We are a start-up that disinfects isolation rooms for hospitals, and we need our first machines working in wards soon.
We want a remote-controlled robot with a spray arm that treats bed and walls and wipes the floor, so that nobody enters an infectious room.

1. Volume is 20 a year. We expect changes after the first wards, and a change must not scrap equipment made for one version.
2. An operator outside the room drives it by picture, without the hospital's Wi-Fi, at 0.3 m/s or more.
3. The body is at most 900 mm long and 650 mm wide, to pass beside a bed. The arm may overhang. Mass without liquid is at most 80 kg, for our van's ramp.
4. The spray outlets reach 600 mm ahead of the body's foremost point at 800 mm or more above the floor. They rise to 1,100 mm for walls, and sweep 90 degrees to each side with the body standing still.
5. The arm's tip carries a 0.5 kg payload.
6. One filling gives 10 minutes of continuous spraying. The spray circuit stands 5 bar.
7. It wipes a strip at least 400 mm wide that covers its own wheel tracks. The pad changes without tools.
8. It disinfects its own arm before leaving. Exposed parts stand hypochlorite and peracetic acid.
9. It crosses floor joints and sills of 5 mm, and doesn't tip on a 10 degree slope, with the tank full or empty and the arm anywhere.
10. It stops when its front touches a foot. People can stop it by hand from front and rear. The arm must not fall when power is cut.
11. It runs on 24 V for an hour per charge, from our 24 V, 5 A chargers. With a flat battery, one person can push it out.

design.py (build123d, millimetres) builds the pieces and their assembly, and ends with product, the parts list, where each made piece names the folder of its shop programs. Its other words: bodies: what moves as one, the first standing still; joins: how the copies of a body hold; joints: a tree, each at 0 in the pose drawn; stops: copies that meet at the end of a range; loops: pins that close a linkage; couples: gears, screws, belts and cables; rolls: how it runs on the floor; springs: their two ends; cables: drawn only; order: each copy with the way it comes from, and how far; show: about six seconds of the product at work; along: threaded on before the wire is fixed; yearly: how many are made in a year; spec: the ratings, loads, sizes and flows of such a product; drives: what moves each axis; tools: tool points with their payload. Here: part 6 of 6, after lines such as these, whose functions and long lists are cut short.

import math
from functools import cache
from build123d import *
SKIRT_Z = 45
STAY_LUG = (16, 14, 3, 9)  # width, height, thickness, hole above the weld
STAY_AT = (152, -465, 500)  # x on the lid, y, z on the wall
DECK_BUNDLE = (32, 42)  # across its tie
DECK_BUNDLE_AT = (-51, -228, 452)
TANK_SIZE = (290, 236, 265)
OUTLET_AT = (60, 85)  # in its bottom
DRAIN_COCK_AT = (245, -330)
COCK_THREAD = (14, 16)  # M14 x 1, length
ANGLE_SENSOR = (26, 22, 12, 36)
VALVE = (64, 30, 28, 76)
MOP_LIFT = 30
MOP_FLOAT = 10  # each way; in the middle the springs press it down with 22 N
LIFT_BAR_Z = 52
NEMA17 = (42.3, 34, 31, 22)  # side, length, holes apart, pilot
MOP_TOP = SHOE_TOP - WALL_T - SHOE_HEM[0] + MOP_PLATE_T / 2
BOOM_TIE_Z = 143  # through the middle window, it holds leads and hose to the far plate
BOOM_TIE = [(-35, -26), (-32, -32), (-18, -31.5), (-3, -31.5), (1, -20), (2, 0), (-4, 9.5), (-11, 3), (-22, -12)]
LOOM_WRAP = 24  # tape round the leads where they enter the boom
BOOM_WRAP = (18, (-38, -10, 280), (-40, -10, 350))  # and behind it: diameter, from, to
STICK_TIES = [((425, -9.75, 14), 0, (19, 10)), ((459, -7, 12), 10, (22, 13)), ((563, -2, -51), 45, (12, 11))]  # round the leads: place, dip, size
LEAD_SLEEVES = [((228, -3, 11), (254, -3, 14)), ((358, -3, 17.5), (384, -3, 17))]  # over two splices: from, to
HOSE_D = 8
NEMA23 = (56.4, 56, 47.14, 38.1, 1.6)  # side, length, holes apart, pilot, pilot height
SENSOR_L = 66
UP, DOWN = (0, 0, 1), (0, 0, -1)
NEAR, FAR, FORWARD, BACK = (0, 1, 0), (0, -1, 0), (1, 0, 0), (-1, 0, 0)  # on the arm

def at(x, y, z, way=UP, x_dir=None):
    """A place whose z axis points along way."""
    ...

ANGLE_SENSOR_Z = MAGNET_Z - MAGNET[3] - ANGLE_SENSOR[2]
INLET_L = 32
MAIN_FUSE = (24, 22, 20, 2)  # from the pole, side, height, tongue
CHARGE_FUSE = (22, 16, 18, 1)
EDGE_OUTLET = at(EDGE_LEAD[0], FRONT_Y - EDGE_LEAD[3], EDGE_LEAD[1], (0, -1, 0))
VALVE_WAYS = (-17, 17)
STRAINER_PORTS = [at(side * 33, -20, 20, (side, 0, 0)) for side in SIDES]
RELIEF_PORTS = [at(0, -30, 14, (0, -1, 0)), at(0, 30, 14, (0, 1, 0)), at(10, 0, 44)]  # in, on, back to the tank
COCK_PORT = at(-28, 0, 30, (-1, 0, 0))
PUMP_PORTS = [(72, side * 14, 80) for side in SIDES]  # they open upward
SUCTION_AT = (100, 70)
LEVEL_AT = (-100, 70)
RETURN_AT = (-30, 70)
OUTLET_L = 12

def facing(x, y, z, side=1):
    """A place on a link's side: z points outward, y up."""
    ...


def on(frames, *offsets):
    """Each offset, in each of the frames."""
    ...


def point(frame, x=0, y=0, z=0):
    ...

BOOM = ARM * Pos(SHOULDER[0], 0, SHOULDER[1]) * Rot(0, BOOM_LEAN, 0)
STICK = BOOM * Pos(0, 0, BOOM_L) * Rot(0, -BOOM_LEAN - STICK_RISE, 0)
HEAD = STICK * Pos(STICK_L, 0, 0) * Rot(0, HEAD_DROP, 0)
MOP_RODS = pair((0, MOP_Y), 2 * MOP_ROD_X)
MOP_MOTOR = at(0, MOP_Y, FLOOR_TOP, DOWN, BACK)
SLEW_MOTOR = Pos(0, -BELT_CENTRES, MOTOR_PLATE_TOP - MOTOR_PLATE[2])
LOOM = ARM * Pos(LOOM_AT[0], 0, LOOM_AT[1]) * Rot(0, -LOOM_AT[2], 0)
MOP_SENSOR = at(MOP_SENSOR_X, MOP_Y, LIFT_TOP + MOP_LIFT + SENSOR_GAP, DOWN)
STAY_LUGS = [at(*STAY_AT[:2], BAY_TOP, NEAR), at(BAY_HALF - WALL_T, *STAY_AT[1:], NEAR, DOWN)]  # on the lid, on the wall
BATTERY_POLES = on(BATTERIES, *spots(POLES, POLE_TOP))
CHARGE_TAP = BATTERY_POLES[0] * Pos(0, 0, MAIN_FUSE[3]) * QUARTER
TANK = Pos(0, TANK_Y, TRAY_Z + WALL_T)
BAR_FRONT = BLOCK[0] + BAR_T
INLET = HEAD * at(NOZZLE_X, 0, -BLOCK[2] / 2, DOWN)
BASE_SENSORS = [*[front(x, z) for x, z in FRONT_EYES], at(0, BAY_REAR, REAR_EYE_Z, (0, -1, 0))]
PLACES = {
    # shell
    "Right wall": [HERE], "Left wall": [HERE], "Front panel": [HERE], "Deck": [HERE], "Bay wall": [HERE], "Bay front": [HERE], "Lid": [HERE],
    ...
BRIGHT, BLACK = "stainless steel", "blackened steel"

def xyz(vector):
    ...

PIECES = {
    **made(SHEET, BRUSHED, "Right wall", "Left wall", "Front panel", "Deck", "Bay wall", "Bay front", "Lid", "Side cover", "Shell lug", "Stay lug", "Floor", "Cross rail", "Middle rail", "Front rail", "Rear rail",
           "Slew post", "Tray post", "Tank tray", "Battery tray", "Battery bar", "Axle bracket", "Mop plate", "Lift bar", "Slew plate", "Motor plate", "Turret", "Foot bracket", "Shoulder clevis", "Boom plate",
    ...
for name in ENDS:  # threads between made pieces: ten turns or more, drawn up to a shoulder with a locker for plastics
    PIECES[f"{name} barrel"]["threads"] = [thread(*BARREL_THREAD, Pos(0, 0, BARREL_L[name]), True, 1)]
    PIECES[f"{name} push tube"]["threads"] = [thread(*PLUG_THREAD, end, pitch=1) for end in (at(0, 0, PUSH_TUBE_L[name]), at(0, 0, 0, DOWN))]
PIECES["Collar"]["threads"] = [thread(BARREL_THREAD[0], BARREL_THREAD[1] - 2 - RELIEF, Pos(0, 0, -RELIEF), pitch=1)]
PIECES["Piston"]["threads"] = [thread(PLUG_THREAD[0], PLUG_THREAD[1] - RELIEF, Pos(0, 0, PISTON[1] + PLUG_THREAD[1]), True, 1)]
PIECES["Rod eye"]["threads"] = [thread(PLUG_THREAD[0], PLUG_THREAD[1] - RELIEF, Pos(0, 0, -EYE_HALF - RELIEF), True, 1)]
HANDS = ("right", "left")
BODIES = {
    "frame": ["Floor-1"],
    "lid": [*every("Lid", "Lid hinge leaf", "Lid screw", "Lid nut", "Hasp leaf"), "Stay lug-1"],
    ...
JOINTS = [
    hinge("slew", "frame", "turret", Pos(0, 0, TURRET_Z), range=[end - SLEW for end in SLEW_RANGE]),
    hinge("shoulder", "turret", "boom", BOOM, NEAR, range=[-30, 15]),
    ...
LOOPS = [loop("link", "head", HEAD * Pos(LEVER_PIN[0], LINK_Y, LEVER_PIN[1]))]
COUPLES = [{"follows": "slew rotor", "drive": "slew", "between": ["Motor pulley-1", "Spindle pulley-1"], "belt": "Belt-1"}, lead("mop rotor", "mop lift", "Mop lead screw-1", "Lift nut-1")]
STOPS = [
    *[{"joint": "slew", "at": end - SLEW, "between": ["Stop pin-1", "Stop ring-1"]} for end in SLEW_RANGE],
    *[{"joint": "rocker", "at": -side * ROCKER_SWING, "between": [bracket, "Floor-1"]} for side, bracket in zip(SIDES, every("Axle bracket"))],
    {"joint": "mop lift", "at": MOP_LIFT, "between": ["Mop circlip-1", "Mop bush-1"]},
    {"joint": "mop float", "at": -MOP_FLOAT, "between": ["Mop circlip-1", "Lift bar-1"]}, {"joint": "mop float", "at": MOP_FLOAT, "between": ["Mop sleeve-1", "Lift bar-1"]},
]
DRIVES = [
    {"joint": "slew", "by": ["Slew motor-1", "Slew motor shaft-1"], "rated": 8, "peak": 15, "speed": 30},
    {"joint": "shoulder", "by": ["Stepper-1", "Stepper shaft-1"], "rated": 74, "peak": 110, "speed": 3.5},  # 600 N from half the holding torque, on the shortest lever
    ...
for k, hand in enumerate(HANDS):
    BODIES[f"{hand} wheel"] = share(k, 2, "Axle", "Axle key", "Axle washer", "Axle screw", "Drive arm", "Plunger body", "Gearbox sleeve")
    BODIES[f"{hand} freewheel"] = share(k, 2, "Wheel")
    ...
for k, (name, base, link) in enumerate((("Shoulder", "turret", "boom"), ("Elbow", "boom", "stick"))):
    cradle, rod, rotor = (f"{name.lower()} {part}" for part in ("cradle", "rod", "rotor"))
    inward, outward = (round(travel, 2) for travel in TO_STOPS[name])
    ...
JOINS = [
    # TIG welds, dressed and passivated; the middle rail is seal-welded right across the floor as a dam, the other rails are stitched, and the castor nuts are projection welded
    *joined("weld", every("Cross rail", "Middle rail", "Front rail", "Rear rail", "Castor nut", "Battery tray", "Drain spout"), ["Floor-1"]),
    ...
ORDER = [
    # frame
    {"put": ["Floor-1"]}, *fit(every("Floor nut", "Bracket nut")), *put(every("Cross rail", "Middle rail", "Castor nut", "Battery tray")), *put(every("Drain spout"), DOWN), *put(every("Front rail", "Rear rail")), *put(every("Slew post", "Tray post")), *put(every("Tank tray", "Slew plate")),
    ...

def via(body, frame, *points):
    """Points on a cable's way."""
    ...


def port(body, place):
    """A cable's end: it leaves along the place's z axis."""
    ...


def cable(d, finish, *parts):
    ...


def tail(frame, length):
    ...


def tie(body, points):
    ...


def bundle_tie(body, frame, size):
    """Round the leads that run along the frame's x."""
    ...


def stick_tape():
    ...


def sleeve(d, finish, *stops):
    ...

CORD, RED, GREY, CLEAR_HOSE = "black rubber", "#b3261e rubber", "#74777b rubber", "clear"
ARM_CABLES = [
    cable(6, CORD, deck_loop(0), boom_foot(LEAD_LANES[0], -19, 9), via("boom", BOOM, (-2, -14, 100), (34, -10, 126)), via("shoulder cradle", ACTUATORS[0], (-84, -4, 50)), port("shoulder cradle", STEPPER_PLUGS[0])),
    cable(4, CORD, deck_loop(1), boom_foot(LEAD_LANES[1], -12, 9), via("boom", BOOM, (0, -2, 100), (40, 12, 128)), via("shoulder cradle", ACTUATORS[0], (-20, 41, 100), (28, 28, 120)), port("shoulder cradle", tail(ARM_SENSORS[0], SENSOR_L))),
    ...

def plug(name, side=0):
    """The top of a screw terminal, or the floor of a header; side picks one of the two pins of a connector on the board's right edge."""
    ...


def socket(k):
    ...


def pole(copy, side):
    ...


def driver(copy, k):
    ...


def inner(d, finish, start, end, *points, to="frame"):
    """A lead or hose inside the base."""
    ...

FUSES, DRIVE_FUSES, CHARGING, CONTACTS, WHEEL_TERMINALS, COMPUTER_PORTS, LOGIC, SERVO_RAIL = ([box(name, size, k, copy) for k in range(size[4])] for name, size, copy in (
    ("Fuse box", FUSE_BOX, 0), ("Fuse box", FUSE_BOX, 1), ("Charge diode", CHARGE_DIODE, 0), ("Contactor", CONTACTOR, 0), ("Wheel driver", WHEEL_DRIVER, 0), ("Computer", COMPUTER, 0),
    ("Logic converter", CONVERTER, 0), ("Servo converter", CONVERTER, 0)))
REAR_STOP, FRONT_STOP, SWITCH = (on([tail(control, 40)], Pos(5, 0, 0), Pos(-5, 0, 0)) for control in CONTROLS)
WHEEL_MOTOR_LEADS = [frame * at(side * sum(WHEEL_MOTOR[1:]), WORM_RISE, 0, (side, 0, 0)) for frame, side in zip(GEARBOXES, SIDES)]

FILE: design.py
PUMP_MOUTHS = on(PLACES["Pump"], *[Pos(*mouth) for mouth in PUMP_PORTS])
RELIEF_MOUTHS = on(PLACES["Relief valve"], *RELIEF_PORTS)
VALVE_MOUTHS = on(PLACES["Valve"], facing(0, 30, 14, -1), *[facing(x, 30, 14) for x in VALVE_WAYS])
VALVE_COILS = on(PLACES["Valve"], *[Pos(x, 0, VALVE[2] + 32) for x in VALVE_WAYS])
TANK_TOP = TANK * Pos(0, 0, TANK_SIZE[2] + 12)
SLEEVED_HOSE = 12
INNER_CABLES = [
    # batteries, main switch and fuses: single cores of 6 mm2
    inner(5, RED, BATTERY_POLES[0] * Pos(0, -MAIN_FUSE[0], MAIN_FUSE[2]), SWITCH[0], (117, -69, 350), (-2, -18, 303), (-82, 17, 314), (-100, 19, 321)),
    inner(5, RED, SWITCH[1], FUSES[8], (-168, 23, 342), (-136, 3, 331), (22, -99, 274), (94, -183, 239)),
    inner(5, CORD, pole(0, -1), pole(1, 1), (75, -215, 330), (-79, -211, 331)),
    inner(5, CORD, pole(1, -1), FUSES[0], (-90, -110, 325), (-5, -155, 270)),
    # the charger, from its fuse on the plus pole: 1.5 mm2, and two cores of 0.22 mm2 for its pilot
    inner(3, RED, CHARGE_TAP * Pos(0, -CHARGE_FUSE[0], CHARGE_FUSE[2]), CHARGING[3], (188, -95, 348), (198, -180, 356)),
    inner(3, CORD, FUSES[1], CHARGING[2], (105, -203, 271), (165, -217, 329)),
    inner(7, CORD, CHARGING[0], socket(9), (78, -195, 357), (-98, -178, 356), (-150, -168, 356)),
    inner(3, GREY, CHARGING[1], plug("charger"), (141, -205, 338), (-83, -225, 314)),
    # logic: two cores of 0.75 mm2
    inner(6, CORD, FUSES[4], plug("supply"), (47, -186, 307)),
    inner(6, CORD, FUSES[2], LOGIC[3], (29, -164, 244)),
    inner(6, CORD, LOGIC[0], COMPUTER_PORTS[0], (-50, -180, 255)),
    # the stop loop, from the board through both buttons and back: three single cores of 0.75 mm2
    inner(2.5, RED, plug("stop", -1), FRONT_STOP[1], (35, -190, 350), (85, -60, 350)),
    inner(2.5, RED, FRONT_STOP[0], REAR_STOP[0], (100, -60, 300), (100, -190, 205), (104, -255, 187), (130, -320, 205), (205, -400, 270)),
    inner(2.5, RED, REAR_STOP[1], plug("stop", 1), (200, -403, 270), (126, -320, 205), (101, -255, 190), (92, -200, 215), (35, -200, 320)),
    # both leads of the contactor's coil: 0.33 mm2
    inner(1.6, RED, plug("coil", -1), CONTACTS[0], (14, -212, 261)),
    inner(1.6, GREY, plug("coil", 1), CONTACTS[3], (18, -205, 261)),
    # the contactor's feed: single cores of 4 mm2
    inner(5, RED, FUSES[7], CONTACTS[1], (80, -165, 215)),
    inner(5, RED, CONTACTS[2], DRIVE_FUSES[8], (24, -86, 236), (-14, -79, 209)),
    inner(5, CORD, FUSES[1], DRIVE_FUSES[0], (19, -179, 215), (-47, -142, 203)),
    # a fused way to each drive: two cores, of 2.5 mm2 to the wheel driver and 0.75 mm2 to the rest
    inner(8, CORD, DRIVE_FUSES[7], WHEEL_TERMINALS[9], (-27, -120, 201), (-16, -152, 198)),
    inner(6, CORD, DRIVE_FUSES[6], driver(3, 0), (-25, -88, 205), (35, -75, 222)),
    inner(6, CORD, DRIVE_FUSES[5], driver(2, 0), (-31, -82, 212), (-3, -70, 218)),
    inner(6, CORD, DRIVE_FUSES[4], driver(1, 0), (-61, -117, 232), (-41, -86, 245)),
    inner(6, CORD, DRIVE_FUSES[3], driver(0, 0), (-46, -137, 225), (-33, -110, 247), (-50, -78, 229)),
    inner(6, CORD, DRIVE_FUSES[2], SERVO_RAIL[3], (-67, -126, 210), (0, -188, 227)),
    inner(6, CORD, SERVO_RAIL[0], plug("servo supply"), (-20, -198, 260)),
    # motors; the wheels' leads carry their encoders' cores too, and hang slack to the rocker; pump 0.75 mm2, valves 0.25 mm2
    inner(6, CORD, driver(0, 5), socket(0), (-85, -30, 225), (-215, 10, 380)),
    inner(6, CORD, driver(1, 5), socket(2), (-45, -35, 225), (-215, -25, 380)),
    inner(6, CORD, driver(2, 5), SLEW_MOTOR * at(-NEMA23[0] / 2 - 8, 0, -94, BACK), (-70, -75, 230)),
    inner(5, CORD, driver(3, 5), MOP_MOTOR * at(0, NEMA17[0] / 2 + 6, 6 - NEMA17[1], NEAR), (48, -122, 214), (31, -205, 195), (36, -243, 194), (12, -360, 197), (-12, -413, 179), (-9, -443, 173)),
    inner(7, CORD, WHEEL_TERMINALS[3], WHEEL_MOTOR_LEADS[0], (-20, -173, 204), (43, -201, 123), (83, -204, 109), to="rocker"),
    inner(7, CORD, WHEEL_TERMINALS[1], WHEEL_MOTOR_LEADS[1], (-14, -192, 197), (28, -206, 127), (-45, -203, 104), (-68, -204, 100), to="rocker"),
    inner(5, CORD, plug("pump"), PLACES["Pump"][0] * at(-60, 0, 34, BACK), (19, -205, 276), (40, -213, 221), (34, -257, 186), (-98, -276, 188)),

    inner(4, CORD, plug("head valve"), VALVE_COILS[1], (-80, -229, 352), (-120, -237, 368), (-155, -251, 368), (-116, -338, 337)),
    inner(4, CORD, plug("self valve"), VALVE_COILS[0], (-70, -225, 343), (-146, -235, 370), (-162, -265, 357), (-134, -329, 327)),
    # signals: 0.14 to 0.33 mm2; 0.22 at most in a PH plug, and 0.33 in the servo's VH plug
    inner(4, CORD, EDGE_OUTLET, WHEEL_TERMINALS[8], (40, 30, 80), (40, -40, 112), (38, -170, 108), (35, -197, 130), (28, -192, 178), (0, -172, 194)),
    inner(4, GREY, plug("computer"), COMPUTER_PORTS[1], (-60, -210, 325)),
    inner(4, GREY, COMPUTER_PORTS[2], WHEEL_TERMINALS[7], (40, -180, 280), (-15, -168, 215)),
    inner(4, GREY, COMPUTER_PORTS[3], tail(PLACES["Camera"][0], 26), (60, -125, 290), (-55, -20, 290)),
    inner(3, CORD, COMPUTER_PORTS[5], tail(PLACES["Aerial"][0], 14), (160, -135, 330), (170, -35, 360)),
    inner(4, GREY, plug("shoulder driver"), driver(0, 10), (-110, -210, 285), (-95, -110, 260)),
    inner(4, GREY, plug("elbow driver"), driver(1, 10), (-90, -210, 285), (-65, -110, 260)),
    inner(4, GREY, plug("slew driver"), driver(2, 10), (-55, -150, 270), (-20, -65, 250)),
    inner(4, GREY, plug("mop driver"), driver(3, 10), (-55, -145, 260), (-10, -60, 240)),
    inner(4, GREY, plug("wheel driver"), WHEEL_TERMINALS[5], (-35, -195, 230)),
    inner(4, GREY, plug("slew angle"), at(0, -ANGLE_SENSOR[1] / 2, ANGLE_SENSOR_Z + 5, (0, -1, 0)), (-100, -190, 305), (-50, -65, 305)),
    inner(4, GREY, plug("elbow home"), socket(3), (-134, -173, 371), (-170, -82, 373)),
    inner(4, GREY, plug("shoulder home"), socket(1), (-124, -202, 379), (-177, -63, 393)),
    inner(4, GREY, plug("slew home"), socket(8), (-155, -160, 365)),
    inner(4, GREY, plug("near obstacle"), socket(4), (-141, -161, 362), (-180, -114, 364)),
    inner(4, GREY, plug("middle obstacle"), socket(5), (-90, -175, 370), (-145, -105, 370)),
    inner(4, GREY, plug("far obstacle"), socket(6), (-100, -195, 380), (-170, -145, 380)),
    inner(4, GREY, plug("right obstacle"), tail(BASE_SENSORS[0], 42), (-100, -190, 330), (-70, -60, 260), (120, 5, 225)),
    inner(4, GREY, plug("left obstacle"), tail(BASE_SENSORS[1], 42), (-134, -169, 322), (-132, -86, 290), (-180, 22, 206)),
    inner(4, GREY, plug("rear obstacle"), tail(BASE_SENSORS[2], 42), (-90, -200, 330), (20, -215, 200), (30, -275, 192), (-25, -390, 195), (-38, -485, 170), (-38, -515, 129), (-24, -545, 99)),
    inner(4, GREY, plug("servo"), socket(7), (-75, -165, 305), (-125, -110, 335)),
    inner(4, GREY, plug("mop home"), tail(MOP_SENSOR, SENSOR_L), (-13, -216, 326), (60, -198, 231), (93, -247, 194), (84, -336, 187), (67, -417, 182), (51, -493, 176)),
    inner(3, GREY, plug("float"), TANK_TOP * Pos(*LEVEL_AT), (-94, -237, 383), (-158, -255, 371), (-153, -289, 370), (-141, -346, 369), (-118, -386, 496)),
    # liquid: tank, suction cock, strainer, pump, relief valve and its return, valves; the drain and its tail
    inner(HOSE_D, CLEAR_HOSE, TANK_TOP * Pos(*SUCTION_AT), PLACES["Suction cock"][0] * COCK_PORT, (113, -397, 516), (136, -366, 505), (144, -367, 444), (154, -370, 373), (190, -350, 343), (228, -302, 340)),
    inner(HOSE_D, CLEAR_HOSE, PLACES["Strainer"][0] * STRAINER_PORTS[1], PUMP_MOUTHS[1], (82, -308, 260)),
    inner(HOSE_D, CLEAR_HOSE, PUMP_MOUTHS[0], RELIEF_MOUTHS[0], (57, -276, 286)),
    inner(HOSE_D, CLEAR_HOSE, RELIEF_MOUTHS[1], VALVE_MOUTHS[0]),
    inner(HOSE_D, CLEAR_HOSE, RELIEF_MOUTHS[2], TANK_TOP * Pos(*RETURN_AT), (5, -337, 332), (12, -353, 367), (30, -361, 482), (-1, -390, 523)),
    inner(HOSE_D, CLEAR_HOSE, TANK * at(*OUTLET_AT, -OUTLET_L, DOWN), PLACES["Drain cock"][0] * COCK_PORT, (85, -385, 157), (128, -361, 160)),
    inner(HOSE_D, CLEAR_HOSE, tail(PLACES["Drain cock"][0], COCK_THREAD[1]), at(*DRAIN_COCK_AT, SKIRT_Z - 10)),
    # from the valves to the deck each hose runs in a sleeve, clipped over its union's tail; it falls all the way, and is open behind the bulkhead
    inner(SLEEVED_HOSE, CLEAR_HOSE, VALVE_MOUTHS[2], tail(PLACES["Union"][0], 14), (-164, -268, 325), (-184, -250, 329), (-193, -211, 330), (-181, -119, 337)),
    inner(SLEEVED_HOSE, CLEAR_HOSE, VALVE_MOUTHS[1], tail(PLACES["Union"][1], 14), (-193, -277, 315), (-219, -250, 331), (-207, -117, 342), (-192, -49, 351)),
]

# Rails, and what hangs on them
# 24 V, 40 A: two 12 V 18 Ah batteries in series (28.8 V on charge), through a 40 A fuse on the plus pole and the main switch to the first fuse box.
#   Its ways feed the contactor (25 A), the controller board (5 A) and the 5 V converter (3 A).
# Charger, 28.8 V 5 A: by the capped coupler, whose lead stays in socket 10 (3 pins), through a blocking diode to a 7.5 A fuse on the plus pole. Without the charger, coupler and socket are dead.
#   Only the charger's own plug bridges the pilot contact to minus, and so holds contactor and pump off.
# Stop: both buttons lie in series in the board's 24 V output rail (2.5 A), which feeds the contactor's coil, the pump (1.9 A) and both valves (0.2 A each), each through a MOSFET.
#   The board reads the 6 V rail, and so finds a contactor that fails to open.
# 24 V behind the contactor, 25 A, to the second fuse box: 20 A for the wheel driver (2 x 10 A, for two motors of 3.5 A rated and 8 A peak), 5 A for each of four stepper drivers
#   (shoulder, elbow and slew at 2.8 A, the mop at 1.3 A) and 2 A for the 6 V converter. Worms and lead screws lock themselves.
#   The slew motor's brake is fed from its driver's supply, by two more cores in the motor's lead, and grips when the contactor opens.
#   The shoulder motor uses socket 1 (4 pins) and the elbow motor socket 3 (5 pins). The wheels' encoders go to the wheel driver, which reports to the computer by USB.
#   The safety edge closes the wheel driver's forward limit: pressed, or with its lead broken, it stops both wheels without the computer, and lets them only back away.
#   A MOSFET on the board drives the disable inputs of all five drivers (50 mA), and holds them off while the microcontroller is in reset.
# 6 V, 3 A: the wrist servo (2.5 A stalled), through the board and socket 8 (6 pins).
# 5 V, 5 A: the computer with its modem and camera. 5 V, 1 A from the board's regulator: the microcontroller, the slew's absolute angle sensor, three obstacle sensors on the head
#   (sockets 5 to 7, 7 pins) and three on the base. Each conducts while its way is clear, so a broken lead reads as an obstacle.
# The home sensors run on 24 V: shoulder (socket 2), elbow (4) and slew (9), all with 8 pins, and the mop's; the float switch closes an input.
# The controller keeps the boom from leaning back while the elbow's motor passes over the hoses on the socket panel.
# Liquid: the pump gives 3 l/min; the relief valve holds 4 bar, under the pump's 5 bar switch, and returns what the nozzles (0.27 l/min each) don't take.
#   The suction cock is shut before the strainer's bowl comes off, or the tank would siphon.
STAY_EYES = on(STAY_LUGS, Pos(0, STAY_LUG[3], 0))
LID_STAY = cable(2, BRIGHT, port("lid", STAY_EYES[0] * at(0, 0, 0, DOWN)), via("frame", Pos(*STAY_AT), (2, -24, 4), (2, -24, -56), (2, -4, -76), (2, 16, -56), (2, 18, -16)), port("frame", STAY_EYES[1]))  # wire rope, swaged at both lugs
TIES = [bundle_tie("frame", Pos(*DECK_BUNDLE_AT) * Rot(0, 0, 40), DECK_BUNDLE), tie("boom", [point(BOOM, x, y, BOOM_TIE_Z) for x, y in BOOM_TIE]),
        *[bundle_tie("stick", STICK * Pos(*place) * Rot(0, dip, 0), size) for place, dip, size in STICK_TIES], stick_tape()]
SLEEVES = [sleeve(LOOM_WRAP, CORD, *via("turret", LOOM, (-14, 0, 0), (26, 0, 0))), sleeve(BOOM_WRAP[0], CORD, *via("boom", BOOM, *BOOM_WRAP[1:])),
           *[sleeve(8, "#e6dcc0 plastic", *via("stick", STICK, *ends)) for ends in LEAD_SLEEVES]]
CABLES = [*ARM_CABLES, *INNER_CABLES, LID_STAY, *TIES, *SLEEVES]

product = {
    "name": "Hospital disinfection robot with spray arm",
    "yearly": 20,
    "pieces": PIECES, "bodies": BODIES, "joins": JOINS, "joints": JOINTS, "loops": LOOPS, "couples": COUPLES, "drives": DRIVES,
    "stops": STOPS,
    "springs": [{"copy": f"Mop spring-{k + 1}", "from": ["mop", [x, y, MOP_TOP]], "to": ["lift", [x, y, LIFT_BAR_Z]]} for k, (x, y) in enumerate(MOP_RODS)],
    "rolls": {"along": [0, 1, 0], "wheels": [[f"{hand} {kind}", f"{piece}-{k + 1}"] for k, hand in enumerate(HANDS) for kind, piece in (("wheel", "Wheel"), ("castor", "Castor wheel"))]},
    "tools": [{"on": "Spray bar-1", "at": xyz(point(HEAD, BAR_FRONT)), "payload_kg": 0.5}],
    "cables": CABLES,
    "order": ORDER,
    "show": [{"move": {"mop lift": MOP_LIFT, "mop float": -MOP_FLOAT}, "seconds": 0.5}, {"move": {"roll": 300}, "seconds": 1},
             {"move": {"slew": 35, "shoulder": 12, "elbow": 8, "wrist": 20}, "seconds": 1.5}, {"move": {"slew": -40, "shoulder": -16, "elbow": -40, "wrist": -50}, "seconds": 2},
             {"move": {"slew": 0, "shoulder": 0, "elbow": 0, "wrist": 0, "mop lift": 0, "mop float": 0}, "seconds": 1.5}, {"move": {"roll": 0}, "seconds": 1}],
    "spec": {"grams": 60000,
             "volts": 24,
             "flows": [{"of": "water", "bar": 5, "in": xyz(point(INLET, z=INLET_L - 16)), "out": xyz(point(nozzle, z=-2)), "bore": 0.8} for nozzle in PLACES["Nozzle"] + PLACES["Swivel nozzle"]]},
}
